# Six-wheeled exploration rover with masts

**Who needs it, and why**
- A student robotics team wants a rover for search and mapping practice over rubble, indoors and out.
- We need two a year. Students build and repair them on ordinary workshop machines, so a damaged part must be replaceable by itself.
- It is a middle-priced product: cost matters, but a day lost in the field matters more.

**Driving**
- Top speed of 0.5 m/s on level ground.
- Climbs a 50 mm step; at least 50 mm of ground clearance on a level floor.
- Drives on 20° slopes, and stays parked there with the power off.
- Runs 1.2 hours at an average of 200 W. Charging must not need the battery taken out.

**Size and mass**
- At most 850 mm long, 600 mm wide and 1,300 mm high, antennas included, in every position of its moving parts.
- At most 30 kg without payload, for a two-person lift.

**What it carries**
- A 5 kg payload on top, on four M5 screws in a 100 mm square.
- Inside, the team's laptop: 200 × 295 × 20 mm, shut.
- An inertial sensor with compass, at least 250 mm above the top of the body.
- A satellite antenna, at least 500 mm above the top of the body.
- A 760 mm radio antenna with a 1 inch, 14-thread socket.
- A forward camera.

**Safety**
- An emergency stop button for a 22 mm panel hole, to IEC 60947-5-1.
- The button stops the drives in two independent ways. Laptop and radio stay on.
- The drives stop within 2 seconds of losing commands.

**Surroundings**
- Dust, grit and splashing water, 0 to 35 °C. The electronics must stay clean and dry.

The designer's answer:

**What the rubble asks for**

I allow 25.2 kg for the rover and 5 kg for the payload, so 30.2 kg, or 296 N. On 20° the weight pulls back with 296 × sin 20° = 101 N. At a 100 mm wheel radius that is 10 N m, or 1.7 N m per wheel with six driving.

The step is harder. A 200 mm tyre against a 50 mm edge has a lever of √(100² − 50²) = 87 mm. If four wheels share the whole weight, each carries 74 N and needs 6.4 N m to lift itself without a push from the others. I choose 24 V planetary gear motors with 5 N m rated torque. The four in the hull may peak at 8 N m.

A rigid frame with six wheels is the simplest layout, but with the middle wheels on a 50 mm ridge and the tail wheels down, the nose wheels hang 100 mm in the air. A rocker-bogie follows the ground better, at the price of several more loaded pivots and links outside the body. I take the middle way: nose and middle wheels sit on a rigid hull, and the last pair sits on a hinged tail.

Steered wheels would need extra drives and joints, so the rover steers by skidding. Turning it on the spot takes at most 296 N × 0.8 grip × 0.225 m = 53 N m. Six wheels at rated torque can give 6 × 50 N × 0.228 m = 68 N m, as far as their tyres grip.

**A hinge on the middle axle**

The tail pivots exactly on the middle axle. The tail axle then stays 222 mm away at every angle, and 22 mm remains between the tyres. The two middle motor sleeves reach inward as 50 mm journals, and the tail's beams turn on them in acetal bushes with 0.3 mm of play. No separate pivot shaft crosses the hull.

The tail swings from 18° below level to 34° above. Its wheels can drop 69 mm or rise 123 mm against a level hull, which covers the step. Nothing drives the tail; the ground sets it. At the top its tray meets two aluminium blocks under the box. At the bottom two hardened 8 mm dowels land on rubber buffers. The tail with its wheels weighs about 5.8 kg, centred some 175 mm from the pivot. Falling from level it drops 54 mm and brings 3.1 J. From the upper stop it is 8.6 J, which I estimate squeezes the buffers by about 60%. They are the hard 70 Shore A grade and need checking after such a fall. Bonded rubber is seldom meant to be squeezed by more than about a third, so larger ones must be worked out.

**Torque in, side loads out**

A gearbox shaft should not carry a wheel. Each wheel has its own stainless axle in two sealed 6002 bearings, 21 mm apart between centres. If the whole rover stands on one wheel, whose middle is 28 mm outside the outer bearing, that bearing sees 296 × 49/21 = 690 N. Skidding sideways at 0.8 grip can add 237 × 100/21 = 1,130 N, and the sum is still under its static rating of about 2.8 kN. On the four hull wheels a hexagon coupling floats with 0.2 mm of play in the axle's socket, so the gearbox passes on torque and no side load.

In the hull the motors lie on the axle lines. Each is 143 mm long, so a 300 mm wide hull leaves 14 mm between a pair. In the tail I could do the same, but that puts two 0.7 kg motors at the far end of a falling arm. I set them 108 mm nearer the pivot and drive the wheels by 04C chain over 22-tooth sprockets. At 5 N m the pull is 5/0.0223 = 224 N, and a small bearing on the motor sprocket's hub, held in a bridge, takes about half of it, because the chain runs midway between bridge and gearbox. The gearbox's own bearing carries the rest. The motor plates slide in slots to set the chain. The price is a chain that runs open to grit. Fingers can get in too. A closed cover for each chain is missed: it has to be worked out so that it clears the hull and the buffers when the tail drops, and leaves the slide screws within reach.

**Sheet below, sheet above**

At two a year nothing can pay for tooling. The hull is a channel of 3.04 mm 5052 sheet, lasered and folded, with clinch nuts where the sheet is too thin for threads. Its walls run on past the nose wheels as skids, joined by a bar, to catch a dive off a kerb. Their tips are 110 mm above the ground, clear of the step. The battery lies low between the middle and nose motors.

The upper box is 1.52 mm sheet: one folded shell with two side walls TIG welded on. It holds the electronics on a lift-out plate, with the laptop on a shelf above. The deck is 6 mm ASA in two lasered panels, thick enough for countersunk heads and for the payload's inserts. The tail's beams, bars and caps are 6061 plate and bar, cut by laser or saw, then drilled or milled. Sleeves, housings, hubs and axles are turned, then drilled, milled or broached.

Foam seals close the deck, its seam, the hull's two bulkheads and the belly plate, which would otherwise seal metal to metal only. The plate's 3 mm foam is squeezed to 2 mm, set by a nylon spacer at each screw. The bend reliefs in the box's side walls are to be filled with polyurethane sealant, not in the model yet, before the deck's gasket goes on. A 60 mm fan draws air through a washable filter at the nose, and it leaves through another in the left wall.

**Height for the sensors**

One mast for everything would put the inertial sensor at the end of a long whip. I use a 250 mm tube for it and a 575 mm tube for the satellite antenna, both 11.1 mm aluminium with a 1.5 mm wall. A 20 N knock on the tall one gives about 11 N m at its foot. Even if all of that reached the cross pin's hole, the stress would be about 190 MPa, under the alloy's yield of some 240 MPa. Fatigue at that hole from shaking on rubble is still to be worked out. Feet and heads are printed in PETG, with sockets drilled to size. The radio antenna stands on a bought fixed mount and is the third mast. On a ratchet mount it could fold down and make the rover over 1 m long. For transport it is unscrewed.

**Power, stopping and leads**

A 25.6 V, 10 Ah LiFePO4 battery holds 256 Wh. With four motors limited to 4.5 A, two to 2.8 A and 5 A for the rest, the worst draw is 28.6 A against a 30 A battery; the 5 A is to be measured. A capped socket in the left wall charges it in place.

The stop button has two contacts. One feeds the contactor of the motor rail, the other the brakes and the drivers' enable input. The controller drops both after one second without commands. The brakes engage without power: 0.06 N m each through 100:1 on four wheels gives 24 N m.

The tail motors' leads hang in a slack loop behind the box and enter through a grommet in the tray, with ties to take their pull. The leads under the hatch end in one plug, on a loop long enough to lay the hatch beside the box; those of the torch and the radio antenna are unplugged from outside.

**Putting it together, and getting back in**

The tail is built on the bench and slid into the hull from behind. The four hull drives then go in through the walls as finished cartridges, and the middle two become the pivot. Box, electronics, laptop and deck follow from above, then the wheels. The battery goes in last, from below on its own plate. A nose drive comes out on four screws once its leads are freed in the box and wheel and hub are off; for a middle one the tail must be propped first.

**Check against the brief**

- Speed: 0.63 m/s without load; to be tested loaded.
- Step: met on torque, with the larger battery too: 6.4 × 31.5/30.2 = 6.7 N m. Grip at the edge is to be tested.
- Clearance: met, 57 mm under the belly plate for 50 mm.
- Slope: drive and brake torque are met, 30 and 24 N m for 10 N m. I estimate that it tips at 24°, to be tested with the payload on. An emergency stop downhill is missed, as four degrees don't cover it: the nose axle must move forward and the brakes bite more gently yet still hold the parked rover, to be worked out within 850 mm and two seconds. Backing downhill is to be tested too: there the hull can rear up on its middle axle, and moving the nose axle helps little. The brakes must be worked out for that way too, and a lower upper stop for the tail.
- Running time: met on capacity when warm, 256/200 = 1.28 h; missed at 0 °C, where about 80% of that is left, 1.02 h. A 15 Ah battery gives 384 × 0.8/200 = 1.54 h there, but is bigger and, scaled up from 2.5 kg, about 1.3 kg heavier; its fit between the motors is to be checked. Charging in place: met.
- Length: met, 742 mm on the level and 796 mm with the tail fully down, of 850 mm. Width: met, 538 of 600 mm. Height: met, 1,169 of 1,300 mm.
- Mass: met on paper, with 30 kg allowed. Adding up the bodies gives 25.1 kg, or 26.4 kg with the larger battery. The leads aren't in that sum; I estimate 0.4 kg for them, which takes the rover about 1% over the 25.2 kg allowed. To be weighed.
- Payload: the screw pattern is met, four M5 inserts in a 100 mm square; the hatch's sag under 5 kg is to be tested.
- Laptop, camera and radio antenna: met, by a 201 × 295 mm shelf, a lens that faces forward and a 1 inch, 14-thread stud.
- Sensor heights: met, 278 and 599 mm for 250 and 500 mm.
- Stop button and lost commands: met by the circuit, with a one-second cut-off and 0.63/(240/30.2) = 0.1 s of braking on the level, of 2 s; to be proved on blocks. Laptop and radio stay on, as they are fed ahead of the contactor. The 22.3 mm hole fits the button; its maker must confirm IEC 60947-5-1.
- Dust, splashes and heat: to be tested.
- Damaged parts replaceable by themselves: missed for the upper box, whose shell and side walls are welded together. They must be screwed together over a seal instead, which adds joints to keep tight. How the joint runs round the 20 mm bends, and stays stiff under the payload and the masts, has to be worked out.
- Ordinary workshop machines: not shown. Laser cutting, TIG welding and broaching are needed; the team must say which it has, and the rest must be bought in or designed out.
- Cost: not costed.

Some weak spots remain. On a narrow 50 mm ridge under the middle wheels, the tail reaches its lower stop and its tyres hang about 30 mm up. The tail wheels normally press down with only part of the tail's own weight, so they pull less than the others, and they have no brakes. The chains need cleaning after grit.

The model that follows doesn't show these changes yet:
- Holding up its release: nose axle and brakes, chain covers, tail buffers and upper stop, larger battery, screwed box, sealant in the bend reliefs.

design.py (build123d, millimetres) builds the pieces and their assembly, and ends with product, the parts list, where each made piece names the folder of its shop programs. Its other words: bodies: what moves as one, the first standing still; joins: how the copies of a body hold; joints: a tree, each at 0 in the pose drawn; stops: copies that meet at the end of a range; couples: gears, screws, belts and cables; rolls: how it runs on the floor; cables: drawn only; order: each copy with the way it comes from, and how far; show: about six seconds of the product at work; along: threaded on before the wire is fixed; carries: the load of its use; yearly: how many are made in a year; spec: the ratings, loads, sizes and flows of such a product; drives: what moves each axis; tools: tool points with their payload. Part 1 of 4:

FILE: design.py
"""Six-wheeled skid-steer exploration rover with a hinged tail and three masts."""

import math
from functools import cache

from build123d import *


# ---- Axles. x runs across, y from the tail to the nose; the middle axle is y = 0.
TYRE_D, TYRE_W, TRACK = 200, 82, 456
AXLE_Z = TYRE_D / 2
FAR_Y = 225
TAIL_L, TAIL_UP = 222, 18
SIDES = (-1, 1)

# ---- Sheet and fastenings
LIGHT, THIN, THIN_R = 1.21, 1.52, 2
THICK, THICK_R = 3.04, 4
CLEAR = {3: 3.4, 4: 4.5, 5: 5.5, 6: 6.6}
PITCH = {3: 0.5, 4: 0.7, 5: 0.8, 6: 1}
SUNK_D = {3: 6.72, 4: 8.96}  # ISO 10642 heads
CLINCH = {3: (4.2, 6.3, 1.5), 4: (5.4, 7.9, 2), 5: (6.4, 8.7, 2)}  # hole, body diameter, body height
INSERT_D, INSERT_L, INSERT_HOLE = {4: 5, 5: 6}, 6, 8  # heat-set inserts, by their thread
GROMMET_HOLE, SMALL_GROMMET_HOLE = 25, 16
FOAM_T, SEAL_GAP = 3, 2  # a foam seal is squeezed by a third

# ---- Gear motor, 42 mm planetary 100:1
MOTOR_D, GEARBOX_L, CAN_L = 42, 50, 67
BRAKE_COVER_L, PLAIN_COVER_L = 26, 9  # sealed end covers, with and without brake and encoder
SHAFT_D, SHAFT_FLAT, SHAFT_L, FLAT_L = 8, 7, 22, 16
BOSS_D, BOSS_H, MOTOR_PCD, MOTOR_TAP = 25, 2.5, 32, 8

# ---- Wheel drive
HULL_X, SEAT_X, SHOULDER_X = 150, 165, 174.5  # hull wall, housing seat and first bearing, from the centre plane
BEARING_D, BEARING_BORE, BEARING_W, BEARING_SEAT = 32, 15, 9, 32.01  # 6002-2RS; the outer rings slide in an H7 seat
SPACER_D, SPACER_L = 19, 12
AXLE_SEAT, BOSS_SEAT = 15.005, 25.04  # k5 under the bearings, F8 round the gearbox's boss
JOURNAL_D, JOURNAL_X, STEP_D, STEP_X = 50, 117, 53, 130.8
SLEEVE_BORE, SLEEVE_WEB, SLEEVE_FLANGE_D, SLEEVE_FLANGE_T, SLEEVE_SCREWS = 43, 5, 80, 5, (20, 29)
PILOT_D, PILOT_L = 41, 2
HOUSING_D, HOUSING_T, HOUSING_PCD, NOSE_D, HOUSING_LIP = 62, 5, 52, 38, 27
HOUSING_TAP = (8.5, 11)
CLIP_T, CLIP_GROOVE_D, CLIP_GROOVE_W = 1.2, 33.7, 1.3  # DIN 472
CLIP_X = SHOULDER_X + 2 * BEARING_W + SPACER_L
NOSE_X = CLIP_X + 4
HUB_X = CLIP_X + SPACER_L
HUB_D, HUB_T, HUB_NOSE_D, HUB_L, RIM_PCD = 64, 8.5, 26, 24, 52
AXLE_HEAD_D, AXLE_HEAD_X, AXLE_END_X, AXLE_TAP = 20, 155.5, HUB_X + HUB_L - 0.5, (12, 15)
COUPLING_AF, COUPLING_L, COUPLING_X = 12.7, 14, HULL_X + SHAFT_L - FLAT_L
SOCKET_AF, SOCKET_L = COUPLING_AF + 0.2, 15  # the coupling floats in the axle, so the gearbox gets torque and no side or end load
SOCKET_PILOT, AXLE_BORE, SOCKET_MOUTH = (13, 17.5), (8, 48), 15.5  # holes of (diameter, depth), and the lead-in
KEY_W, KEY_L, KEY_DEPTH, KEY_TOP = 5, 16, 3, 9.8  # DIN 6885
KEY_X = HUB_X + HUB_L / 2
WASHER_D, WASHER_T = 24, 4.76
RIM_T, RIM_R, RIM_HALF, RIM_LIP_R = 3, 50.8, 28, 60
BEAD_R = RIM_R - 1.1  # the beads are stretched onto the rim, and the tube presses them against its lips
RIM_BOLT_R, RIM_NUT_HOLE = 21, 11.5  # the rim's own bolts; their nuts lie in the hub, out of reach while the wheel is on
VALVE_R, VALVE_L, VALVE_LEAN, SIPES = 44.5, 30, 20, 36  # the valve leans inward, clear of the rim for a pump's chuck

# ---- Chain to each tail wheel, 04C
CHAIN_PITCH, CHAIN_LINKS, TEETH, ROLLER_D = 6.35, 56, 22, 3.3
CHAIN_X, CHAIN_C = 138, (CHAIN_LINKS - TEETH) / 2 * CHAIN_PITCH
SPROCKET_R = CHAIN_PITCH / 2 / math.sin(math.pi / TEETH)
SPROCKET_OD, SPROCKET_T, SPROCKET_HUB, SPROCKET_L, SPROCKET_SCREW = 48, 2.8, 20, 14, 5.5
STUB_X, NECK_D, COLLAR_L = CHAIN_X - SPROCKET_T / 2, 14, 4
SUPPORT_D, SUPPORT_W = 27, 4
SUPPORT_X = STUB_X + SPROCKET_L - SUPPORT_W
BRIDGE_D, BRIDGE_W, BRIDGE_T, BRIDGE_LIFT = 37, 15, 6.35, 15
BRIDGE_SEAT, BRIDGE_SEAT_L, BRIDGE_LIP = SUPPORT_D + 0.01, 4.8, 25

# ---- Tail: u is measured from its pivot toward its end, h up from its axle line
BEAM_X, BEAM_T, BEAM_H, BEAM_L = 128, 9.53, 28.1, 260
EYE_R, BUSH_D, BUSH_FLANGE_D, BUSH_FLANGE_T, BUSH_PLAY = 33.5, 55, 62, 2, 0.4  # the bush closes 0.1 when it is pressed in
TAIL_MOTOR_U, TAKE_UP, MOTOR_HOLE_D = TAIL_L - CHAIN_C, 3, 45.5  # each motor slides in slots to set its chain
MOTOR_HOLE_U, MOTOR_PLATE, SLIDE_SPAN = TAIL_MOTOR_U - 1, (50, 84), 34
SLIDE_SCREWS = [(0, s * SLIDE_SPAN) for s in SIDES]  # between the chain's strands
BRIDGE_X = BEAM_X + THICK + BRIDGE_LIFT
GUARD_L, GUARD_LIP, GUARD_SCREWS, DRAIN, DRAIN_PITCH = 66, 14, 22, (40, 8), 35  # pan under the tail's motors
DROOP, STOP_PIN, STOP_PIN_D, STOP_PIN_L, STOP_PIN_SEAT = 18, (46, 20), 8, 24, 7.98  # the tail's drop below level, and the dowels at (u, h) that end it
WINDOW_U, WINDOW, LIGHTENING = 211, (46, 36), ((-6, 48, 24), (0, 164, 14))  # holes of (h, u, diameter)
INNER_X = BEAM_X - BEAM_T
TRAY_FROM, TRAY_TO, LIP_H, LIP_X, LIP_SCREW_H = 56.5, 264, 11, 118, 19.5
END_LIP_X, ROOT_LIP_X = (-92, 0, 92), (-60, 0, 60)
TRAY_GROMMET = (0, 126)
BAR_W, BAR_T, BAR_TOP, BAR_SCREWS, BAR_TAP = 19.05, 12.7, 25.85, 5, (12, 15)  # cross bars
END_BAR = (TRAY_TO - THIN - BAR_W / 2, BAR_TOP - BAR_T / 2)
ROOT_BAR = (TRAY_FROM + THIN + BAR_T / 2, BAR_TOP - BAR_W / 2)
END_HOLES = [(u, END_BAR[1]) for u in (248, 256)]  # their screws' heads stay clear of the caps
ROOT_HOLES = [(ROOT_BAR[0], ROOT_BAR[1] + s * BAR_SCREWS) for s in SIDES]
LIP_TAP = (8, 10)
CHEEK_T, CHEEK_H, CHEEK_FROM, CHEEK_BORE = 7.938, 50.8, 170, 24
CAP_T, CAP_SCREW_H, CAP_EDGE_H, CAP_TAP, EDGE_TAP = 9.525, 13, 19, (12, 15), (10, 13)
CHEEK_X = SEAT_X - CHEEK_T
CAP_W, CHEEK_TO = CHEEK_X - INNER_X, BEAM_L + CAP_T
STAY_U, STAY_D = 180, 12.7
POST_X, POST_W, POST_D, POST_T, POST_FOOT, POST_L, POST_SCREW_H = 148, 25.4, 19.05, 3.175, -25, 355, 13
POST_PAD = (18.5, 42, 3)
STOP_X, STOP_W, STOP_H, STOP_FROM, STOP_TO, STOP_SCREWS, STOP_TAP = 90, 19.05, 28.575, -32, 20, (2, 14), (12, 15)

# ---- Lower hull
HULL_Z, BOX_Z, HULL_FROM, HULL_TO, HULL_FLANGE_X = 61.5, 159, -62, 292, 122
HORN_Z, WALL_END_R, HULL_FLANGE_FROM, NOTCH_X, NOTCH_Y, BEAM_SLOT_W, BEAM_SLOT_Y = 92, 44, -4, 136, -24, 25, 0
BUFFER_D, BUFFER_H, BUFFER_PLATE, BUFFER_STUD = 15, 15, 1.5, 10
SEAT_W, SEAT_L, SEAT_SCREWS, SEAT_TAP = 15.875, 24, 6, (11, 13.5)
DROOPED_PIN = Vector(-STOP_PIN[0], STOP_PIN[1]).rotate(Axis.Z, DROOP)
BUFFER_X, BUFFER_Y, BUFFER_Z = HULL_X - THICK - SEAT_W / 2, DROOPED_PIN.X, AXLE_Z + DROOPED_PIN.Y - STOP_PIN_D / 2 - BUFFER_H
SKID_AT, SKID_R, SKID_ROOT, SKID_WINDOW = (410, 120), 10, (80, 146), (318, 114, 34)  # the walls run on as skids, which catch a dive off a kerb
BUMPER_D, BUMPER_TAP = 12.7, (15, 19)
WALL_HOLE_D = STEP_D + 0.4
DECK_BOLT_X, HULL_BOLTS, PLATE_FEET = 133, (14, 120, 200), (50, 270)
BULKHEAD_Y, BULKHEAD_Z, BULKHEAD_TAB, BULKHEAD_LEG, BULKHEAD_SCREW, BULKHEAD_ROWS = (42, 284), 119, 24, 22, 13, 19
BULKHEAD_GAP, BULKHEAD_SEAL_T, BULKHEAD_SEAL_W, BULKHEAD_SQUEEZE = 1, 6, 8, 1.5
BATTERY, BATTERY_Y, BATTERY_LEAD_Y, BATTERY_PLAY = (200, 130, 80), 125, 156, 1
BATTERY_PAD, PAD_ROWS, PAD_SQUEEZE = (190, 25, 6), 40, 2
BELLY, BELLY_OPENING, BELLY_SCREWS = (284, 164, 2.28), (248, 140), (133.5, 55)
BELLY_EDGE_SCREWS = (45, 76)  # they keep the plate's long edges shut against the push of the battery's pads
CLAMP_X, CLAMP_LEG_W, CLAMP_LIP, CLAMP_WINDOW, LEG_WINDOW, STUD_SPAN = 121.5, 110, 12, (130, 80), 44, (114, 44)
FLOOR_Z = HULL_Z + THICK
CLAMP_H = BATTERY_PAD[2] - PAD_SQUEEZE + BATTERY[2]
BELLY_Z, BELLY_SPACER_D = HULL_Z - SEAL_GAP, 6  # the belly plate's top, under its gasket
BATTERY_Z = BELLY_Z + CLAMP_H - BATTERY[2]

# ---- Upper box and deck
BOX_X, BOX_FROM, BOX_TO, BOX_TOP, BOX_R, BOX_FLANGE = 166, -26, 356, 342, 20, 24
BOX_H = BOX_TOP - BOX_Z
WELL_Y, WELL = 166, (240, 224)  # opening to the battery and the nose motors
FLOOR_GROMMET_Y, MOTOR_LEAD_D, LEAD_CIRCLE = 20, 2.4, 6.5
BEACON_Z, BEACON_D, BEACON_L, BEACON_SCREWS = 305, 86, 46, 20
SOCKET_X, SOCKET_Z, SOCKET_W, SOCKET_HOLE, SOCKET_SCREWS, PLUG_L = 125, 302, 44, 24, 16, 28
CHARGE_AT = (250, 290)  # charging socket in the left wall
FAN_AT, OUTLET_AT = (40, 240), (50, 255)  # filtered air comes in at the nose and leaves by the left wall
FAN_W, FAN_T, FAN_BORE, FAN_HUB, FAN_SCREWS, FAN_FLANGE = 60, 25, 57, 31, 25, 4
FILTER_W, FILTER_H, FILTER_EAR, FILTER_MAT, VENT_D = 64, 8, 2.5, (56, 5), 52
BUTTON_Y, BUTTON_Z, BUTTON_HOLE = 95, 306, 22.3
DECK_X, DECK_FROM, SEAM_Y, DECK_TO, DECK_T = 175, -30, 222, 360, 6
DECK_UNDER = BOX_TOP + SEAL_GAP
DECK_Z = DECK_UNDER + DECK_T
GASKET_W, GASKET_INSET = 6, 3.5
DECK_SCREW_X, HATCH_SCREWS, NOSE_SCREWS = 151, {-1: (8, 212), 1: (8, 150)}, (236, 322)  # on the right, clear of the torch
PAYLOAD_AT, PAYLOAD_SCREWS = (25, 70), 50  # four M5 inserts, shut by flush set screws
ENTRY, ENTRY_D, ENTRY_LEADS = (4, 207), 16, 2.5
PANEL_AT, PANEL = (18, 292), (188, 130, 1)
MONITOR_AT, MONITOR, MONITOR_SCREWS, MONITOR_HOLE = (23, 150), (72, 38, 12), 26, 8
SWITCH_AT, SWITCH_D = (-122, 164), 30
LEGEND_AT, LEGEND_D = (-148, 80), 54
JACK_AT, JACK_D, JACK_CLEAR = (-62, 258), 10, 18
CAMERA_AT, CAMERA_BASE, CAMERA_FEET, CAMERA_HOLE = (-117, 298), (56, 58, 32), 19, 16

# ---- Masts
TUBE_D, TUBE_WALL, MAST_SOCKET_D, MAST_BORE = 11.112, 1.5, 22, 11.2  # the printed sockets are drilled to size
FOOT_H, FOOT_FLOOR, FOOT_SCREWS, LEG_W, LEG_END_H, LEG_ROOT_H = 46, 8, 22, 15, 11, 26
MAST_GRIP, PIN_D, PIN_L, PIN_AT = FOOT_H - FOOT_FLOOR, 3, 20, 28  # cross pins
SHORT_AT, SHORT_L, TALL_AT, TALL_L = (-82, 62), 250, (125, 150), 575
IMU_HEAD_H, IMU_PLATE, IMU, IMU_SCREWS, IMU_PLUG = 58, (52, 56, 8), (41, 52, 33), (15, 18), (-9, 21)
GPS_HEAD_H, GPS_FLANGE_D, GPS_FLANGE_T, GPS_SCREWS = 54, 54, 6, 16
DISC_D, DISC_HOLE_Y, DISC_HOLE_D, PUCK = 126, -35, 8, (42, 44, 16)
SHORT_HEAD_Z = DECK_Z + FOOT_FLOOR + SHORT_L - MAST_GRIP
TALL_HEAD_Z = DECK_Z + FOOT_FLOOR + TALL_L - MAST_GRIP
LEAD_D, LEAD_R, TAPE_L, SHORT_TAPE_Z, TALL_TAPE_Z = 3, 7.3, 28, 522, 448
MOUNT_AT, MOUNT_W, MOUNT_T, MOUNT_SCREWS, MOUNT_H, STUD_L = (-178, 114), 30, 8, 30, 59, 18  # fixed, so that the antenna can't fold down
WHIP_D, WHIP_L, FERRULE_D = 21, 760, 32
BRACKET_AT, BRACKET_FOOT, BRACKET_POST, BRACKET_SCREWS = (171, 184), (46, 20, 10), (18, 14, 100), (-19, -6)
TORCH_X, TORCH_Z, TORCH_D, TORCH_HEAD_D, CRADLE_L, CRADLE_H, TIES = -12, 58, 26, 40, 78, 18, (34, 64)

# ---- Electronics
STANDOFF_H = 20
PLATE_Z = BOX_Z + THIN + STANDOFF_H
PLATE_TOP = PLATE_Z + THIN
PLATE_X, PLATE_FROM, PLATE_TO = 140, 40, 322
BATTERY_PLUG, PLUG_WINDOW = (16, 9, 12), (17, 10)
EAR_T = 3
# name: middle of each copy on the plate, turn, size of the case, half the distance between its two screws
UNITS = {"Motor driver": ([(68, 66), (68, 112), (68, 158)], 0, (48, 42, 20), 29), "Terminal strip": ([(8, 102)], 90, (86, 26, 16), 48),
         "Contactor": ([(46, 204)], 0, (30, 30, 38), 20), "Shunt regulator": ([(105, 204)], 0, (50, 24, 16), 29),
         "Fuse holder": ([(-36, 186)], 90, (50, 20, 20), 30), "Small fuse holder": ([(-38, 112)], 90, (30, 14, 20), 20), "Charge diode": ([(-20, 112)], 90, (30, 14, 20), 20),
         "Hub converter": ([(52, 244)], 0, (44, 32, 18), 27), "Radio converter": ([(122, 132)], 90, (44, 32, 18), 27), "Laptop converter": ([(-16, 284)], 90, (44, 32, 18), 27),
         "Radio": ([(70, 296)], 0, (110, 42, 26), 60), "USB hub": ([(-96, 246)], 0, (64, 30, 14), 37), "Receiver": ([(-88, 298)], 0, (48, 34, 14), 29),
         "Battery socket": ([(0, 181)], 0, (17, 16, 12), 12.5), "Deck socket": ([(-100, 208)], 0, (54, 36, 14), 32)}
WINDOWED, WINDOW_RIM = ("Terminal strip", "Radio", "USB hub", "Receiver", "Deck socket"), 5  # the plate is cut away under these, and under the board
STRIP_PITCH, STRIP_ROW, DRIVER_PITCH, DRIVER_ROW = 14, 6, 7, 16
DECK_PLUG, DECK_PLUG_NOSE, DECK_PLUG_Y = (53, 16, 26), (39, 8, 6), 8  # D-sub, shell B
BOARD_AT, BOARD, BOARD_HOLES, BOARD_LIFT = (-102, 118), (72, 104, 1.6), (31, 47), 10
BOARD_PLUGS = {"supply": (27, 28), "stop": (27, 10), "coil": (27, -8), "beacon": (27, -26), "driver": (12, -46), "monitor": (-12, -46),
               "encoder 1": (-30, -30), "encoder 2": (-30, -10), "encoder 3": (-30, 10), "encoder 4": (-30, 30), "usb": (-12, 50)}
PILLAR_D, PILLAR_L, PILLAR_TAP, PILLAR_ROWS, PILLAR_SPAN = 9.525, 100, (12, 15), 100, 82
SHELF_AT, LAPTOP, SHELF_LIP, BAND_W = (37, 166), (200, 295, 20), 16, 25
SHELF_Z = PLATE_TOP + PILLAR_L
LAPTOP_Z = SHELF_Z + LIGHT + FOAM_T
LAPTOP_PAD, SHELF_WINDOW = (150, 280), (130, 115)

UP = (Align.CENTER, Align.CENTER, Align.MIN)
DOWN = (Align.CENTER, Align.CENTER, Align.MAX)
CUT = Mode.SUBTRACT


# ======== Sections and hole tools

def circle_of(pcd):
    """Four bolts on a circle, at 45 degrees."""
    return corners(pcd / 2 / math.sqrt(2), pcd / 2 / math.sqrt(2))


def corners(x, y):
    return [(a * x, b * y) for a in SIDES for b in SIDES]


def about(middle, points):
    return [(middle[0] + x, middle[1] + y) for x, y in points]


def folded(path, t, radii):
    """The section of a sheet t thick, folded along its middle line with these inside radii."""
    points = [Vector(p) for p in path]
    ways = [(b - a).normalized() for a, b in zip(points, points[1:])]
    across = [Vector(-w.Y, w.X) for w in ways]
    mitres = [across[0], *((a + b) / (1 + a.dot(b)) for a, b in zip(across, across[1:])), across[-1]]
    left, right = ([p + m * (side * t / 2) for p, m in zip(points, mitres)] for side in (1, -1))
    with BuildSketch() as section:
        Polygon(*right, *left[::-1], align=None)
        for k, r in enumerate(radii, 1):
            inside, outside = (left, right) if ways[k - 1].cross(ways[k]).Z > 0 else (right, left)
            fillet(section.vertices().sort_by_distance(inside[k])[0], r)
            fillet(section.vertices().sort_by_distance(outside[k])[0], r + t)
    return section.sketch


def chamfered(profile):
    """A turned outline of (diameter, z) or (diameter, z, chamfer) corners as (radius, z) points."""
    points, out = [Vector(c[0] / 2, c[1]) for c in profile], []
    for k, (corner, p) in enumerate(zip(profile, points)):
        neighbours = points[k - 1], points[(k + 1) % len(points)]
        out += [p + (q - p).normalized() * corner[2] for q in neighbours] if len(corner) > 2 else [p]
    return [(p.X, p.Y) for p in out]


def half_section(profile):
    with BuildSketch(Plane.XZ) as section:
        with BuildLine():
            Polyline(chamfered(profile), close=True)
        make_face()
    return section.sketch


def point_of(d):
    """The length of a twist drill's point."""
    return d / 2 / math.tan(math.radians(59))


@cache
def tapped(d, thread, depth):
    """A blind tapped hole that runs down from z = 0."""
    core = d - PITCH[d]
    with BuildPart() as hole:
        revolve(half_section([(0, 0), (d, 0), (d, -thread), (core, -thread), (core, -depth), (0, -depth - point_of(core))]), Axis.Z)
    return hole.part


@cache
def drilled(d, depth):
    """A blind hole that runs down from z = 0."""
    with BuildPart() as hole:
        revolve(half_section([(0, 0), (d, 0), (d, -depth), (0, -depth - point_of(d))]), Axis.Z)
    return hole.part


@cache
def sunk(d, depth=DECK_T):
    """A clearance hole that runs up from its countersink on z = 0."""
    with BuildPart() as hole:
        revolve(half_section([(0, 0), (SUNK_D[d], 0), (CLEAR[d], (SUNK_D[d] - CLEAR[d]) / 2), (CLEAR[d], depth), (0, depth)]), Axis.Z)
    return hole.part


def facing(point, way):
    """A place whose z axis points that way."""
    return Plane(point, z_dir=way).location


# ======== Wheel drive: z runs out along the axle, x points up

SLEEVE_OUTSIDE = [(JOURNAL_D, JOURNAL_X - HULL_X, 1), (JOURNAL_D, STEP_X - HULL_X), (STEP_D, STEP_X - HULL_X, 0.5), (STEP_D, 0), (SLEEVE_FLANGE_D, 0, 0.5),
                  (SLEEVE_FLANGE_D, SLEEVE_FLANGE_T, 0.5), (HOUSING_D, SLEEVE_FLANGE_T), (HOUSING_D, SEAT_X - HULL_X, 0.5)]
SLEEVE_INSIDE = [(PILOT_D, SEAT_X - HULL_X, 0.5), (PILOT_D, SLEEVE_WEB), (BOSS_SEAT, SLEEVE_WEB), (BOSS_SEAT, 0, 0.3), (SLEEVE_BORE, 0), (SLEEVE_BORE, JOURNAL_X - HULL_X, 0.5)]


def make_motor_sleeve():
    with BuildPart() as sleeve:
        revolve(half_section(SLEEVE_OUTSIDE + SLEEVE_INSIDE), Axis.Z)
        with Locations(*circle_of(MOTOR_PCD), *corners(*SLEEVE_SCREWS)):
            Cylinder(CLEAR[4] / 2, SLEEVE_FLANGE_T, align=UP, mode=CUT)
        with Locations(*[(x, y, SEAT_X - HULL_X) for x, y in circle_of(HOUSING_PCD)]):
            add(tapped(4, *HOUSING_TAP), mode=CUT)
    return sleeve.part


HOUSING_OUTSIDE = [(PILOT_D - 0.03, -PILOT_L, 0.4), (PILOT_D - 0.03, 0), (HOUSING_D, 0, 0.5), (HOUSING_D, HOUSING_T, 0.5), (NOSE_D, HOUSING_T), (NOSE_D, NOSE_X - SEAT_X, 1)]
HOUSING_INSIDE = [(BEARING_SEAT, NOSE_X - SEAT_X, 0.5), (BEARING_SEAT, SHOULDER_X - SEAT_X), (HOUSING_LIP, SHOULDER_X - SEAT_X), (HOUSING_LIP, -PILOT_L)]


def make_bearing_housing():
    with BuildPart() as housing:
        revolve(half_section(HOUSING_OUTSIDE + HOUSING_INSIDE), Axis.Z)
        with Locations((0, 0, CLIP_X - SEAT_X)):
            Cylinder(CLIP_GROOVE_D / 2, CLIP_GROOVE_W, align=UP, mode=CUT)
        with Locations(*circle_of(HOUSING_PCD)):
            Cylinder(CLEAR[4] / 2, HOUSING_T, align=UP, mode=CUT)
    return housing.part


AXLE_L = AXLE_END_X - SHOULDER_X
AXLE_OUTSIDE = [(AXLE_HEAD_D, 0), (AXLE_SEAT, 0), (AXLE_SEAT, CLIP_X - SHOULDER_X + 1), (BEARING_BORE - 0.03, CLIP_X - SHOULDER_X + 2), (BEARING_BORE - 0.03, AXLE_L, 0.8)]
MOTOR_AXLE_END = [(AXLE_HEAD_D, AXLE_HEAD_X - SHOULDER_X, 0.5)]
STUB_SHOULDER = STUB_X + SPROCKET_L - SHOULDER_X
CHAIN_AXLE_END = [(SHAFT_D - 0.02, STUB_X - SHOULDER_X, 0.5), (SHAFT_D - 0.02, STUB_SHOULDER), (NECK_D, STUB_SHOULDER, 0.5), (NECK_D, -COLLAR_L), (AXLE_HEAD_D, -COLLAR_L, 0.5)]


def axle_blank(inner_end):
    with BuildPart() as axle:
        revolve(half_section([(0, inner_end[0][1]), *inner_end, *AXLE_OUTSIDE, (0, AXLE_L)]), Axis.Z)
        with Locations((0, 0, AXLE_L)):
            add(tapped(5, *AXLE_TAP), mode=CUT)
        with BuildSketch(Plane.YZ.offset(BEARING_BORE / 2 - KEY_DEPTH)):
            with Locations((0, KEY_X - SHOULDER_X)):
                SlotOverall(KEY_L, KEY_W, rotation=90)
        extrude(amount=KEY_W, mode=CUT)
    return axle.part


def make_motor_axle():
    mouth = AXLE_HEAD_X - SHOULDER_X
    with BuildPart() as axle:
        add(axle_blank(MOTOR_AXLE_END))
        with Locations(facing((0, 0, mouth), (0, 0, -1))):
            add(drilled(*SOCKET_PILOT), mode=CUT)
            add(drilled(*AXLE_BORE), mode=CUT)
        with Locations((0, 0, mouth)):
            Cone(SOCKET_MOUTH / 2, 0, SOCKET_MOUTH / 2, align=UP, mode=CUT)
        with BuildSketch(Plane.XY.offset(mouth)):
            RegularPolygon(SOCKET_AF / 2, 6, major_radius=False)
        extrude(amount=SOCKET_L, mode=CUT)
    return axle.part


def d_bore(play):
    """The section of a bore that takes the flatted shaft, with the flat toward +x."""
    with BuildSketch() as bore:
        Circle((SHAFT_D + play) / 2)
        with Locations((SHAFT_FLAT + play / 2, 0)):
            Rectangle(SHAFT_D, SHAFT_D, mode=CUT)
    return bore.sketch


COUPLING_BORE = d_bore(0.04)


def make_drive_coupling():
    with BuildPart() as coupling:
        with BuildSketch():
            RegularPolygon(COUPLING_AF / 2, 6, major_radius=False)
            add(COUPLING_BORE, mode=CUT)
        extrude(amount=COUPLING_L)
    return coupling.part


def make_chain_axle():
    with BuildPart() as axle:
        add(axle_blank(CHAIN_AXLE_END))
        with Locations((SHAFT_FLAT, 0, STUB_X - SHOULDER_X)):
            Box(SHAFT_D, SHAFT_D, SPROCKET_L, align=UP, mode=CUT)
    return axle.part


SPACER_OUTSIDE = [(SPACER_D, 0), (SPACER_D, SPACER_L, 0.3)]
SPACER_INSIDE = [(BEARING_BORE + 0.1, SPACER_L, 0.3), (BEARING_BORE + 0.1, 0)]


def make_bearing_spacer():
    with BuildPart() as spacer:
        revolve(half_section(SPACER_OUTSIDE + SPACER_INSIDE), Axis.Z)
    return spacer.part


HUB_OUTSIDE = [(HUB_D, 0, 0.5), (HUB_D, HUB_T, 0.5), (HUB_NOSE_D, HUB_T), (HUB_NOSE_D, HUB_L, 1)]
HUB_INSIDE = [(BEARING_BORE, HUB_L, 0.3), (BEARING_BORE, 0, 0.5)]
RIM_BOLTS = [p for s in SIDES for p in ((s * RIM_BOLT_R, 0), (0, s * RIM_BOLT_R))]


def make_wheel_hub():
    with BuildPart() as hub:
        revolve(half_section(HUB_OUTSIDE + HUB_INSIDE), Axis.Z)
        Box(KEY_TOP, KEY_W, HUB_L, align=(Align.MIN, Align.CENTER, Align.MIN), mode=CUT)
        with Locations(*circle_of(RIM_PCD)):
            Cylinder(6 / 2, HUB_T, align=UP, mode=CUT)  # M6
        with Locations(*RIM_BOLTS):
            Cylinder(RIM_NUT_HOLE / 2, HUB_T, align=UP, mode=CUT)
    return hub.part


def make_hub_washer():
    with BuildPart() as washer:
        with BuildSketch():
            Circle(WASHER_D / 2)
            Circle(CLEAR[5] / 2, mode=CUT)
        extrude(amount=WASHER_T)
    return washer.part


# ======== Tail

def make_right_beam():
    """x is h, y is u; the outer face lies on z = 0."""
    with BuildPart() as beam:
        with BuildSketch() as outline:
            Rectangle(2 * BEAM_H, BEAM_L, align=(Align.CENTER, Align.MIN))
            Circle(EYE_R)
            fillet(outline.vertices().filter_by_position(Axis.Y, 1, EYE_R), 6)
            Circle(BUSH_D / 2, mode=CUT)
            with Locations((0, WINDOW_U)):
                SlotOverall(*WINDOW, rotation=90, mode=CUT)
            for h, u, d in LIGHTENING:
                with Locations((h, u)):
                    Circle(d / 2, mode=CUT)
            with Locations((0, MOTOR_HOLE_U)):
                Circle(MOTOR_HOLE_D / 2, mode=CUT)
            with Locations(STOP_PIN[::-1]):
                Circle(STOP_PIN_SEAT / 2, mode=CUT)
            with Locations(*[(h, u) for u, h in END_HOLES]):
                Circle(CLEAR[4] / 2, mode=CUT)
            with Locations((0, STAY_U), *about((0, TAIL_MOTOR_U), SLIDE_SCREWS)):
                Circle(5 / 2, mode=CUT)  # M5
        extrude(amount=-BEAM_T)
        with Locations(*[facing((h, u, 0), (0, 0, -1)) for u, h in ROOT_HOLES]):
            add(sunk(4, BEAM_T), mode=CUT)
        with Locations(*[facing((s * CAP_SCREW_H, BEAM_L, -BEAM_T / 2), (0, 1, 0)) for s in SIDES]):
            add(tapped(5, *CAP_TAP), mode=CUT)
        with Locations(*[facing((-BEAM_H, TAIL_MOTOR_U + s * GUARD_SCREWS, -BEAM_T / 2), (-1, 0, 0)) for s in SIDES]):
            add(tapped(3, *LIP_TAP), mode=CUT)
    return beam.part


def make_left_beam():
    with BuildPart() as beam:
        add(mirror(make_right_beam(), Plane.XZ, mode=Mode.PRIVATE))
    return beam.part


SLOTS_U = TAIL_MOTOR_U - MOTOR_HOLE_U
SLIDE_SLOTS = about((0, SLOTS_U), SLIDE_SCREWS)


def make_motor_plate():
    """x is h, y is u from the motor's axis; the face on the beam lies on z = 0."""
    with BuildPart() as plate:
        with BuildSketch():
            with Locations((0, SLOTS_U)):
                RectangleRounded(*MOTOR_PLATE, 16)
            Circle(BOSS_D / 2 + 0.2, mode=CUT)
            with Locations(*circle_of(MOTOR_PCD)):
                Circle(CLEAR[4] / 2, mode=CUT)
            with Locations(*SLIDE_SLOTS):
                SlotCenterToCenter(TAKE_UP, CLEAR[5], rotation=90, mode=CUT)
        extrude(amount=THICK)
    return plate.part


def make_bearing_bridge():
    """It lies over the motor plate on two spacers, and centres itself on its bearing before the slide screws are tightened."""
    with BuildPart() as bridge:
        with BuildSketch() as outline:
            with Locations((0, SLOTS_U)):
                SlotCenterToCenter(2 * SLIDE_SPAN + TAKE_UP, BRIDGE_W, rotation=90)
            Circle(BRIDGE_D / 2)
            fillet(outline.vertices().filter_by(lambda v: 1 < abs(v.Y) < BRIDGE_D / 2), 8)
            Circle(BRIDGE_LIP / 2, mode=CUT)
            with Locations(*SLIDE_SLOTS):
                SlotCenterToCenter(TAKE_UP, CLEAR[5], rotation=90, mode=CUT)
        extrude(amount=BRIDGE_T)
        Cylinder(BRIDGE_SEAT / 2, BRIDGE_SEAT_L, align=UP, mode=CUT)
    return bridge.part


GUARD_BOLTS = corners(BEAM_X - BEAM_T / 2, GUARD_SCREWS)


def make_motor_guard():
    """The underside lies on z = 0, below the motors' axis."""
    side, bend = (GUARD_L - THIN) / 2, THIN + THIN_R
    section = folded([(-side, GUARD_LIP), (-side, THIN / 2), (side, THIN / 2), (side, GUARD_LIP)], THIN, [THIN_R] * 2)
    with BuildPart() as guard:
        extrude(Plane.YZ * section, LIP_X, both=True)
        with BuildSketch():
            RectangleRounded(2 * BEAM_X, GUARD_L - 2 * bend - 4, 2)
        extrude(amount=THIN)
        with BuildSketch():
            with Locations(*GUARD_BOLTS):
                Circle(CLEAR[3] / 2)
            with GridLocations(DRAIN_PITCH, 0, 7, 1):  # grit and water fall through
                SlotOverall(*DRAIN, rotation=90)
        extrude(amount=THIN, mode=CUT)
    return guard.part


# The flange is shut in between the beam and the sleeve's step, so the bush can't walk out when the cold loosens it.
BUSH_OUTSIDE = [(BUSH_D + 0.09, -BEAM_T, 0.8), (BUSH_D + 0.09, 0), (BUSH_FLANGE_D, 0), (BUSH_FLANGE_D, BUSH_FLANGE_T)]
BUSH_INSIDE = [(JOURNAL_D + BUSH_PLAY, BUSH_FLANGE_T, 0.3), (JOURNAL_D + BUSH_PLAY, -BEAM_T)]


def make_pivot_bush():
    with BuildPart() as bush:
        revolve(half_section(BUSH_OUTSIDE + BUSH_INSIDE), Axis.Z)
    return bush.part


def bar_ends(middle, holes):
    """The mouths of a cross bar's end holes, and the ways that they look."""
    return [((s * INNER_X, middle[0] - u, h - middle[1]), (s, 0, 0)) for s in SIDES for u, h in holes]


def cross_bar(deep, high, ends, lip_way, lip_xs, lip_h):
    with BuildPart() as bar:
        Box(2 * INNER_X, deep, high)
        with Locations(*[facing(*end) for end in ends]):
            add(tapped(4, *BAR_TAP), mode=CUT)
        with Locations(*[facing((x, lip_way * deep / 2, lip_h), (0, lip_way, 0)) for x in lip_xs]):
            add(tapped(3, *LIP_TAP), mode=CUT)
    return bar.part


def make_end_bar():
    return cross_bar(BAR_W, BAR_T, bar_ends(END_BAR, END_HOLES), -1, END_LIP_X, LIP_SCREW_H - END_BAR[1])


def make_root_bar():
    return cross_bar(BAR_T, BAR_W, bar_ends(ROOT_BAR, ROOT_HOLES), 1, ROOT_LIP_X, LIP_SCREW_H - ROOT_BAR[1])


def make_tail_tray():
    """The underside lies on z = 0, and y is -u."""
    end, root, low, bend = -TRAY_TO + THIN / 2, -TRAY_FROM - THIN / 2, LIP_H - BEAM_H, THIN + THIN_R
    section = folded([(end, low), (end, THIN / 2), (root, THIN / 2), (root, low)], THIN, [THIN_R] * 2)
    with BuildPart() as tray:
        extrude(Plane.YZ * section, LIP_X, both=True)
        with BuildSketch():
            with Locations((0, -(TRAY_FROM + TRAY_TO) / 2)):
                RectangleRounded(2 * BEAM_X, TRAY_TO - TRAY_FROM - 2 * bend - 4, 2)
        extrude(amount=THIN)
        with Locations((TRAY_GROMMET[0], -TRAY_GROMMET[1])):
            Cylinder(SMALL_GROMMET_HOLE / 2, THIN, align=UP, mode=CUT)
        with Locations(*[facing((x, y, LIP_SCREW_H - BEAM_H), (0, 1, 0)) for y, xs in ((end, END_LIP_X), (root, ROOT_LIP_X)) for x in xs]):
            Cylinder(CLEAR[3] / 2, THIN, mode=CUT)
    return tray.part


CHEEK_HOLES = [(s * CAP_EDGE_H, BEAM_L + CAP_T / 2 - TAIL_L) for s in SIDES]


def make_bearing_cheek():
    """x is h, y is u from the tail axle; the housing's seat lies on z = 0."""
    with BuildPart() as cheek:
        with BuildSketch():
            with Locations((0, CHEEK_FROM - TAIL_L)):
                Rectangle(CHEEK_H, CHEEK_TO - CHEEK_FROM, align=(Align.CENTER, Align.MIN))
            Circle(CHEEK_BORE / 2, mode=CUT)
            with Locations(*circle_of(HOUSING_PCD)):
                Circle(4 / 2, mode=CUT)  # M4
            with Locations(*CHEEK_HOLES):
                Circle(CLEAR[4] / 2, mode=CUT)
            with Locations((0, STAY_U - TAIL_L)):
                Circle(CLEAR[5] / 2, mode=CUT)
        extrude(amount=-CHEEK_T)
        Cylinder(PILOT_D / 2, PILOT_L + 0.5, align=DOWN, mode=CUT)
    return cheek.part


def make_end_cap():
    """x runs out from the beam's inner face; the face on the beam's end lies on y = 0."""
    with BuildPart() as cap:
        Box(CAP_W, CAP_T, CHEEK_H, align=(Align.MIN, Align.MAX, Align.CENTER))
        with Locations(*[facing((BEAM_T / 2, 0, s * CAP_SCREW_H), (0, -1, 0)) for s in SIDES]):
            Cylinder(CLEAR[5] / 2, CAP_T, align=UP, mode=CUT)
        with Locations(*[facing((CAP_W, -CAP_T / 2, s * CAP_EDGE_H), (1, 0, 0)) for s in SIDES]):
            add(tapped(4, *EDGE_TAP), mode=CUT)
    return cap.part


def make_post_cap():
    with BuildPart() as cap:
        add(make_end_cap())
        with Locations(*[facing((POST_X - INNER_X, 0, s * POST_SCREW_H), (0, -1, 0)) for s in SIDES]):
            Cylinder(5 / 2, CAP_T, align=UP, mode=CUT)  # M5
    return cap.part


STAY_L = CHEEK_X - BEAM_X
STAY_SECTION = [(STAY_D, 0), (STAY_D, STAY_L, 0.4), (CLEAR[5], STAY_L), (CLEAR[5], 0)]


def make_cheek_stay():
    with BuildPart() as stay:
        revolve(half_section(STAY_SECTION), Axis.Z)
    return stay.part


def make_tail_post():
    """A channel along z; its back lies on y = 0 and it opens toward +y."""
    with BuildPart() as post:
        with BuildSketch():
            Rectangle(POST_W, POST_D, align=(Align.CENTER, Align.MIN))
            with Locations((0, POST_T)):
                Rectangle(POST_W - 2 * POST_T, POST_D, align=(Align.CENTER, Align.MIN), mode=CUT)
        extrude(amount=POST_L)
        with Locations(*[facing((0, 0, s * POST_SCREW_H - POST_FOOT), (0, 1, 0)) for s in SIDES]):
            Cylinder(CLEAR[5] / 2, POST_T, align=UP, mode=CUT)
    return post.part


def pad(length, width, t):
    with BuildPart() as sheet:
        with BuildSketch():
            RectangleRounded(length, width, 3)
        extrude(amount=t)
    return sheet.part


def make_post_pad():
    return pad(*POST_PAD)


def make_stop_block():
    with BuildPart() as block:
        with Locations((0, STOP_FROM, 0)):
            Box(STOP_W, STOP_TO - STOP_FROM, STOP_H, align=(Align.CENTER, Align.MIN, Align.MAX))
        with Locations(*[(0, y) for y in STOP_SCREWS]):
            add(tapped(4, *STOP_TAP), mode=CUT)
    return block.part


# ======== Lower hull

BULKHEAD_BOLTS = [(y, BULKHEAD_Z + s * BULKHEAD_ROWS) for y in (BULKHEAD_Y[0] + BULKHEAD_SCREW, BULKHEAD_Y[1] - BULKHEAD_SCREW) for s in SIDES]
SLEEVE_BOLTS = [p for y in (0, FAR_Y) for p in about((y, AXLE_Z), corners(*SLEEVE_SCREWS[::-1]))]
STUDS = about((0, BATTERY_Y), corners(*STUD_SPAN))
BELLY_HOLES = [(s * BELLY_SCREWS[0], k * BELLY_SCREWS[1]) for s in SIDES for k in (-1, 0, 1)] + corners(*BELLY_EDGE_SCREWS)
BELLY_BOLTS = about((0, BATTERY_Y), BELLY_HOLES)
BOX_BOLTS = [(s * DECK_BOLT_X, y) for y in HULL_BOLTS for s in SIDES]
STANDOFFS = [(s * DECK_BOLT_X, y) for y in PLATE_FEET for s in SIDES]
SEAT_BOLTS = [(BUFFER_Y + s * SEAT_SCREWS, BUFFER_Z - SEAT_W / 2) for s in SIDES]


def make_hull():
    """The underside lies on z = 0, below the middle axle."""
    wall, floor, top = HULL_X - THICK / 2, THICK / 2, BOX_Z - HULL_Z - THICK / 2
    section = folded([(-HULL_FLANGE_X, top), (-wall, top), (-wall, floor), (wall, floor), (wall, top), (HULL_FLANGE_X, top)], THICK, [THICK_R] * 4)
    (tip_y, tip_z), (low, high) = SKID_AT, SKID_ROOT
    with BuildPart() as hull:
        extrude(Plane.XZ.offset(-HULL_FROM) * section, HULL_TO - HULL_FROM, dir=(0, 1, 0))
        with BuildSketch(*[Plane((x, 0, -HULL_Z), (0, 1, 0), (1, 0, 0)) for x in (-HULL_X, HULL_X - THICK)]) as skid:
            Polygon((HULL_TO, low), (tip_y + SKID_R, tip_z - SKID_R), (tip_y + SKID_R, tip_z + SKID_R), (HULL_TO, high), align=None)
            fillet(skid.vertices().group_by(Axis.X)[-1], SKID_R)
            with Locations(SKID_WINDOW[:2]):
                Circle(SKID_WINDOW[2] / 2, mode=CUT)
            with Locations(SKID_AT):
                Circle(CLEAR[6] / 2, mode=CUT)
        extrude(amount=THICK)
        with BuildSketch(Plane.YZ.shift_origin((0, 0, -HULL_Z))):
            # Each wall ends round the pivot, and in a horn that carries a buffer for the tail.
            with Locations((HULL_FROM, HORN_Z)):
                Rectangle(HULL_FLANGE_FROM - HULL_FROM, BOX_Z - HORN_Z, align=Align.MIN)
            with Locations((0, AXLE_Z)):
                Circle(WALL_END_R, mode=CUT)
            with Locations((0, AXLE_Z), (FAR_Y, AXLE_Z)):
                Circle(WALL_HOLE_D / 2)
            with Locations(*SLEEVE_BOLTS):
                Circle(CLINCH[4][0] / 2)
            with Locations(*BULKHEAD_BOLTS, *SEAT_BOLTS):
                Circle(CLEAR[4] / 2)
        extrude(amount=HULL_X, both=True, mode=CUT)
        with BuildSketch():
            with Locations((0, HULL_FROM)):
                RectangleRounded(2 * NOTCH_X, 2 * (NOTCH_Y - HULL_FROM), 4)
            with Locations(*[(s * (NOTCH_X - BEAM_SLOT_W / 2), HULL_FROM) for s in SIDES]):
                RectangleRounded(BEAM_SLOT_W, 2 * (BEAM_SLOT_Y - HULL_FROM), 4)
            with Locations((0, BATTERY_Y)):
                RectangleRounded(*BELLY_OPENING, 4)
            with Locations(*BELLY_BOLTS):
                Circle(CLINCH[3][0] / 2)
        extrude(amount=THICK, mode=CUT)
        with Locations(*[(x, y, top) for x, y in BOX_BOLTS + STANDOFFS]):
            Cylinder(CLINCH[4][0] / 2, THICK, mode=CUT)
    return hull.part


def make_buffer_seat():
    """The buffer stands on z = 0; the face on the hull's wall looks toward +x."""
    with BuildPart() as seat:
        Box(SEAT_W, SEAT_L, SEAT_W, align=DOWN)
        Cylinder(4 / 2, SEAT_W, align=DOWN, mode=CUT)  # M4
        with Locations(*[facing((SEAT_W / 2, s * SEAT_SCREWS, -SEAT_W / 2), (1, 0, 0)) for s in SIDES]):
            add(tapped(4, *SEAT_TAP), mode=CUT)
    return seat.part


BUMPER_L = 2 * (HULL_X - THICK)


def make_bumper_bar():
    with BuildPart() as bar:
        Cylinder(BUMPER_D / 2, BUMPER_L)
        with Locations(*[facing((0, 0, s * BUMPER_L / 2), (0, 0, s)) for s in SIDES]):
            add(tapped(6, *BUMPER_TAP), mode=CUT)
    return bar.part


def make_bulkhead():
    """Its tabs and shoulders pass the hull's clinch nuts as it slides in."""
    side = HULL_X - THICK - LIGHT / 2
    section = folded([(-side, BULKHEAD_LEG), (-side, LIGHT / 2), (side, LIGHT / 2), (side, BULKHEAD_LEG)], LIGHT, [THIN_R] * 2)
    with BuildPart() as bulkhead:
        for s in SIDES:
            extrude(Plane.XY.offset(s * BULKHEAD_ROWS) * section, BULKHEAD_TAB / 2, both=True)
        with BuildSketch(Plane.XZ):  # the web reaches the hull's floor and the box
            with Locations((0, FLOOR_Z + BULKHEAD_GAP - BULKHEAD_Z)):
                for half, top in ((HULL_X - THICK - THICK_R - 1, BOX_Z - THICK - CLINCH[4][2]), (HULL_FLANGE_X - 1, BOX_Z)):
                    Rectangle(2 * half, top - FLOOR_Z - 2 * BULKHEAD_GAP, align=(Align.CENTER, Align.MIN))
        extrude(amount=-LIGHT)
        with Locations(*[facing((0, BULKHEAD_SCREW, s * BULKHEAD_ROWS), (1, 0, 0)) for s in SIDES]):
            Cylinder(CLINCH[4][0] / 2, 2 * HULL_X, mode=CUT)
    return bulkhead.part


def make_bulkhead_seal():
    """A foam frame on the bulkhead's face, cut oversize to press on the hull and the box; y is up from the hull's floor."""
    over, wide, high = BULKHEAD_SQUEEZE, 2 * (HULL_X - THICK), BOX_Z - THICK - FLOOR_Z
    with BuildPart() as seal:
        with BuildSketch():
            with Locations((0, high / 2)):
                RectangleRounded(wide + 2 * over, high + 2 * over, THICK_R + over)
                RectangleRounded(wide - 2 * BULKHEAD_SEAL_W, high - 2 * BULKHEAD_SEAL_W, THICK_R, mode=CUT)
            with Locations((0, high)):
                Rectangle(2 * (HULL_FLANGE_X + over), THICK + over, align=(Align.CENTER, Align.MIN))
        extrude(amount=BULKHEAD_SEAL_T)
    return seal.part


def make_belly_plate():
    """It carries the battery, and comes off downward with it."""
    with BuildPart() as plate:
        with BuildSketch():
            RectangleRounded(*BELLY[:2], 6)
            with Locations(*corners(*STUD_SPAN)):
                Circle(4 / 2, mode=CUT)
        extrude(amount=BELLY[2])
        with Locations(*BELLY_HOLES):
            add(sunk(3, BELLY[2]), mode=CUT)
    return plate.part


def make_belly_gasket():
    """It lies on the belly plate's rim, with a hole for the spacer at each screw."""
    with BuildPart() as gasket:
        with BuildSketch():
            RectangleRounded(*BELLY[:2], 6)
            RectangleRounded(*BELLY_OPENING, 4, mode=CUT)
            with Locations(*BELLY_HOLES):
                Circle(BELLY_SPACER_D / 2 + 0.1, mode=CUT)
        extrude(amount=FOAM_T)
    return gasket.part


def make_battery_clamp():
    """Its legs hold the battery across, its lips along the rover; its feet lie on z = 0."""
    side, end, low, high = BATTERY[0] / 2 + BATTERY_PLAY + THIN / 2, BATTERY[1] / 2 + BATTERY_PLAY + THIN / 2, THIN / 2, CLAMP_H + THIN / 2
    lip_end = BATTERY[0] / 2 - 8
    legs = folded([(-CLAMP_X, low), (-side, low), (-side, high), (side, high), (side, low), (CLAMP_X, low)], THIN, [THIN_R] * 4)
    lips = folded([(-end, high - CLAMP_LIP), (-end, high), (end, high), (end, high - CLAMP_LIP)], THIN, [THIN_R] * 2)
    with BuildPart() as clamp:
        extrude(Plane.XZ * legs, CLAMP_LEG_W / 2, both=True)
        extrude(Plane.YZ * lips, lip_end, both=True)
        fillet([e for e in clamp.edges().filter_by(Axis.Z) if abs(abs(e.center().X) - lip_end) + abs(abs(e.center().Y) - CLAMP_LEG_W / 2) < 0.01], 5)
        with BuildSketch(Plane.XY.offset(CLAMP_H)):
            RectangleRounded(*CLAMP_WINDOW, 10)
        extrude(amount=THIN, mode=CUT)
        with BuildSketch(Plane.YZ):
            with Locations((0, CLAMP_H / 2)):
                RectangleRounded(LEG_WINDOW, LEG_WINDOW, 10)
        extrude(amount=CLAMP_X, both=True, mode=CUT)
        with Locations(*corners(*STUD_SPAN)):
            Cylinder(CLEAR[5] / 2, THIN, align=UP, mode=CUT)
    return clamp.part


def make_battery_pad():
    return pad(*BATTERY_PAD)


# ======== Upper box: the underside lies on z = 0, above the middle axle

SOCKET_BOLTS = [(s * (SOCKET_X + k * SOCKET_SCREWS), SOCKET_Z + k * SOCKET_SCREWS) for s in SIDES for k in SIDES]
SOCKET_EARS = [(s * SOCKET_SCREWS, s * SOCKET_SCREWS) for s in SIDES]
STOP_BOLTS = [(s * STOP_X, y) for s in SIDES for y in STOP_SCREWS]
DECK_BOLTS = [(s * DECK_SCREW_X, y) for s in SIDES for y in HATCH_SCREWS[s] + NOSE_SCREWS]
FAN_BOLTS = corners(FAN_SCREWS, FAN_SCREWS)


def make_box_shell():
    near, far, floor, top = BOX_FROM + THIN / 2, BOX_TO - THIN / 2, THIN / 2, BOX_H - THIN / 2
    section = folded([(BOX_FROM + BOX_FLANGE, top), (near, top), (near, floor), (far, floor), (far, top), (BOX_TO - BOX_FLANGE, top)], THIN, [THIN_R, BOX_R, BOX_R, THIN_R])
    with BuildPart() as shell:
        extrude(Plane.YZ * section, BOX_X - THIN, both=True)
        with BuildSketch():
            with Locations((0, WELL_Y)):
                RectangleRounded(*WELL, 8)
            with Locations((0, FLOOR_GROMMET_Y)):
                Circle(GROMMET_HOLE / 2)
            with Locations(*BOX_BOLTS, *STANDOFFS, *STOP_BOLTS):
                Circle(CLEAR[4] / 2)
        extrude(amount=THIN, mode=CUT)
        with BuildSketch(Plane((0, BOX_FROM, -BOX_Z), (1, 0, 0), (0, -1, 0))):
            with Locations((-SOCKET_X, SOCKET_Z), (SOCKET_X, SOCKET_Z)):
                Circle(SOCKET_HOLE / 2)
            with Locations(*SOCKET_BOLTS):
                Circle(CLEAR[3] / 2)
            with Locations((-BEACON_SCREWS, BEACON_Z), (BEACON_SCREWS, BEACON_Z)):
                Circle(CLEAR[4] / 2)
        extrude(amount=-THIN, mode=CUT)
        with BuildSketch(Plane((FAN_AT[0], BOX_TO, FAN_AT[1] - BOX_Z), (-1, 0, 0), (0, 1, 0))):
            Circle(VENT_D / 2)
            with Locations(*FAN_BOLTS):
                Circle(CLEAR[5] / 2)
        extrude(amount=-THIN, mode=CUT)
    return shell.part

def box_side(s):
    """The wall on side s; its outer face lies on x = 0."""
    wall, top, free = -s * THIN / 2, BOX_H - THIN / 2, BOX_FLANGE + 0.5
    section = folded([(wall, BOX_H / 2), (wall, top), (-s * BOX_FLANGE, top)], THIN, [THIN_R])
    with BuildPart() as side:
        with BuildSketch(Plane.YZ) as outline:
            with Locations((BOX_FROM, 0)):
                Rectangle(BOX_TO - BOX_FROM, BOX_H, align=Align.MIN)
            fillet(outline.vertices().group_by(Axis.Y)[0], BOX_R + THIN)
            fillet(outline.vertices().group_by(Axis.Y)[-1], THIN_R + THIN)
            with Locations(((BOX_FROM + BOX_TO) / 2, BOX_H)):
                RectangleRounded(BOX_TO - BOX_FROM - 2 * free + 4, 4 * (THIN_R + THIN), 0.9, mode=CUT)  # bend reliefs
        extrude(amount=-s * THIN)
        extrude(Plane.XZ.offset(-BOX_FROM - free) * section, BOX_TO - BOX_FROM - 2 * free, dir=(0, 1, 0))
        with Locations(*[(s * (DECK_SCREW_X - BOX_X), y, top) for y in HATCH_SCREWS[s] + NOSE_SCREWS]):
            Cylinder(CLINCH[4][0] / 2, THIN, mode=CUT)
    return side.part


def make_right_side():
    return box_side(1)


def make_left_side():
    with BuildPart() as side:
        add(box_side(-1))
        with Locations(facing((0, BUTTON_Y, BUTTON_Z - BOX_Z), (1, 0, 0))):
            Cylinder(BUTTON_HOLE / 2, THIN, align=UP, mode=CUT)  # 22 mm control, IEC 60947-5-1
        with BuildSketch(Plane.YZ.shift_origin((0, 0, -BOX_Z))):
            for points, d in (([CHARGE_AT], SOCKET_HOLE), (about(CHARGE_AT, SOCKET_EARS), CLEAR[3]), ([OUTLET_AT], VENT_D), (about(OUTLET_AT, FAN_BOLTS), CLINCH[4][0])):
                with Locations(*points):
                    Circle(d / 2)
        extrude(amount=THIN, mode=CUT)
    return side.part


# ======== Deck: the underside lies on z = 0

FOOT_BOLTS = [p for at in (SHORT_AT, TALL_AT) for p in about(at, corners(FOOT_SCREWS, FOOT_SCREWS))]
BRACKET_BOLTS = about(BRACKET_AT, [(x, BRACKET_FOOT[1] / 2) for x in BRACKET_SCREWS])
MONITOR_BOLTS = about(MONITOR_AT, [(s * MONITOR_SCREWS, 0) for s in SIDES])
MOUNT_BOLTS = about(MOUNT_AT, [(0, s * MOUNT_SCREWS) for s in SIDES])
CAMERA_BOLTS = about(CAMERA_AT, corners(CAMERA_FEET, CAMERA_FEET))
PAYLOAD_BOLTS = about(PAYLOAD_AT, corners(PAYLOAD_SCREWS, PAYLOAD_SCREWS))


def make_hatch():
    with BuildPart() as hatch:
        with BuildSketch():
            with Locations((0, (DECK_FROM + SEAM_Y - SEAL_GAP) / 2)):
                RectangleRounded(2 * DECK_X, SEAM_Y - SEAL_GAP - DECK_FROM, 4)
            with Locations(MOUNT_AT):
                SlotCenterToCenter(2 * MOUNT_SCREWS, MOUNT_W - 4, rotation=90)  # ear under the antenna mount
            for points, d in (([p for p in DECK_BOLTS if p[1] < SEAM_Y], CLEAR[5]), (MOUNT_BOLTS, CLEAR[5]), (PAYLOAD_BOLTS, INSERT_D[5]),
                              ([ENTRY], ENTRY_D), ([SWITCH_AT], SWITCH_D + 0.4), ([MONITOR_AT], MONITOR_HOLE)):
                with Locations(*points):
                    Circle(d / 2, mode=CUT)
        extrude(amount=DECK_T)
        for points, d in ((FOOT_BOLTS + BRACKET_BOLTS, 4), (MONITOR_BOLTS, 3)):
            with Locations(*points):
                add(sunk(d), mode=CUT)
    return hatch.part


def make_nose_deck():
    with BuildPart() as deck:
        with BuildSketch():
            with Locations((0, (SEAM_Y + DECK_TO) / 2)):
                RectangleRounded(2 * DECK_X, DECK_TO - SEAM_Y, 4)
            for points, d in (([p for p in DECK_BOLTS if p[1] > SEAM_Y], CLEAR[5]), ([JACK_AT], JACK_D + 0.3), ([CAMERA_AT], CAMERA_HOLE)):
                with Locations(*points):
                    Circle(d / 2, mode=CUT)
        extrude(amount=DECK_T)
        with Locations(*CAMERA_BOLTS):
            add(sunk(4), mode=CUT)
    return deck.part


def make_deck_gasket():
    """It lies on the box's flanges, outside the deck screws."""
    wide, long = 2 * (BOX_X - GASKET_INSET), BOX_TO - BOX_FROM - 2 * GASKET_INSET
    with BuildPart() as gasket:
        with BuildSketch():
            RectangleRounded(wide, long, GASKET_W + 2)
            RectangleRounded(wide - 2 * GASKET_W, long - 2 * GASKET_W, 2, mode=CUT)
        extrude(amount=FOAM_T)
    return gasket.part


def make_seam_seal():
    """It is stuck to the nose deck's edge, and the hatch shuts against it."""
    with BuildPart() as seal:
        Box(2 * BOX_X, DECK_T, FOAM_T, align=UP)
    return seal.part


def make_name_panel():
    with BuildPart() as panel:
        with BuildSketch():
            RectangleRounded(*PANEL[:2], 2)
            with Locations((JACK_AT[0] - PANEL_AT[0], JACK_AT[1] - PANEL_AT[1])):
                Circle(JACK_CLEAR / 2, mode=CUT)
        extrude(amount=PANEL[2])
    return panel.part


# ======== Masts and their printed fittings

def make_mast_foot():
    reach = FOOT_SCREWS * math.sqrt(2)
    with BuildPart() as foot:
        with BuildSketch():
            for turn in (45, -45):
                SlotCenterToCenter(2 * reach, LEG_W, rotation=turn)
        extrude(amount=LEG_ROOT_H)
        with BuildSketch(Plane.XZ):
            with BuildLine():  # the legs sweep down from the socket
                sweep_down = TangentArc((reach, LEG_END_H), (MAST_SOCKET_D / 2 - 1, LEG_ROOT_H), tangent=(-1, 0.15))
                Polyline(sweep_down @ 1, (reach + LEG_W, LEG_ROOT_H), (reach + LEG_W, LEG_END_H - 1), sweep_down @ 0)
            make_face()
        revolve(axis=Axis.Z, mode=CUT)
        Cylinder(MAST_SOCKET_D / 2, FOOT_H, align=UP)
        with Locations((0, 0, FOOT_H)):
            add(drilled(MAST_BORE, MAST_GRIP), mode=CUT)
        chamfer(foot.edges().group_by(Axis.Z)[-1], 0.8)
        with Locations(*corners(FOOT_SCREWS, FOOT_SCREWS)):
            Cylinder(INSERT_D[4] / 2, INSERT_HOLE + 0.6, align=UP, mode=CUT)
        with Locations(facing((0, 0, FOOT_FLOOR + PIN_AT), (1, 0, 0))):
            Cylinder(PIN_D / 2, MAST_SOCKET_D, mode=CUT)
    return foot.part


def mast_tube(length):
    with BuildPart() as tube:
        with BuildSketch():
            Circle(TUBE_D / 2)
            Circle(TUBE_D / 2 - TUBE_WALL, mode=CUT)
        extrude(amount=length)
        with Locations(*[facing((0, 0, z), (1, 0, 0)) for z in (PIN_AT, length - PIN_AT)]):
            Cylinder(PIN_D / 2, 2 * TUBE_D, mode=CUT)
    return tube.part


def make_short_mast():
    return mast_tube(SHORT_L)


def make_tall_mast():
    return mast_tube(TALL_L)


def head_socket(height):
    with BuildPart() as socket:
        Cylinder(MAST_SOCKET_D / 2, height, align=UP)
        with Locations(facing((0, 0, 0), (0, 0, -1))):
            add(drilled(MAST_BORE, MAST_GRIP), mode=CUT)
        chamfer(socket.edges().group_by(Axis.Z)[0], 0.8)
        with Locations(facing((0, 0, MAST_GRIP - PIN_AT), (1, 0, 0))):
            Cylinder(PIN_D / 2, MAST_SOCKET_D, mode=CUT)
    return socket.part


IMU_BOLTS = [(s * IMU_SCREWS[0], s * IMU_SCREWS[1]) for s in SIDES]
GPS_BOLTS = [(s * GPS_SCREWS, 0) for s in SIDES]
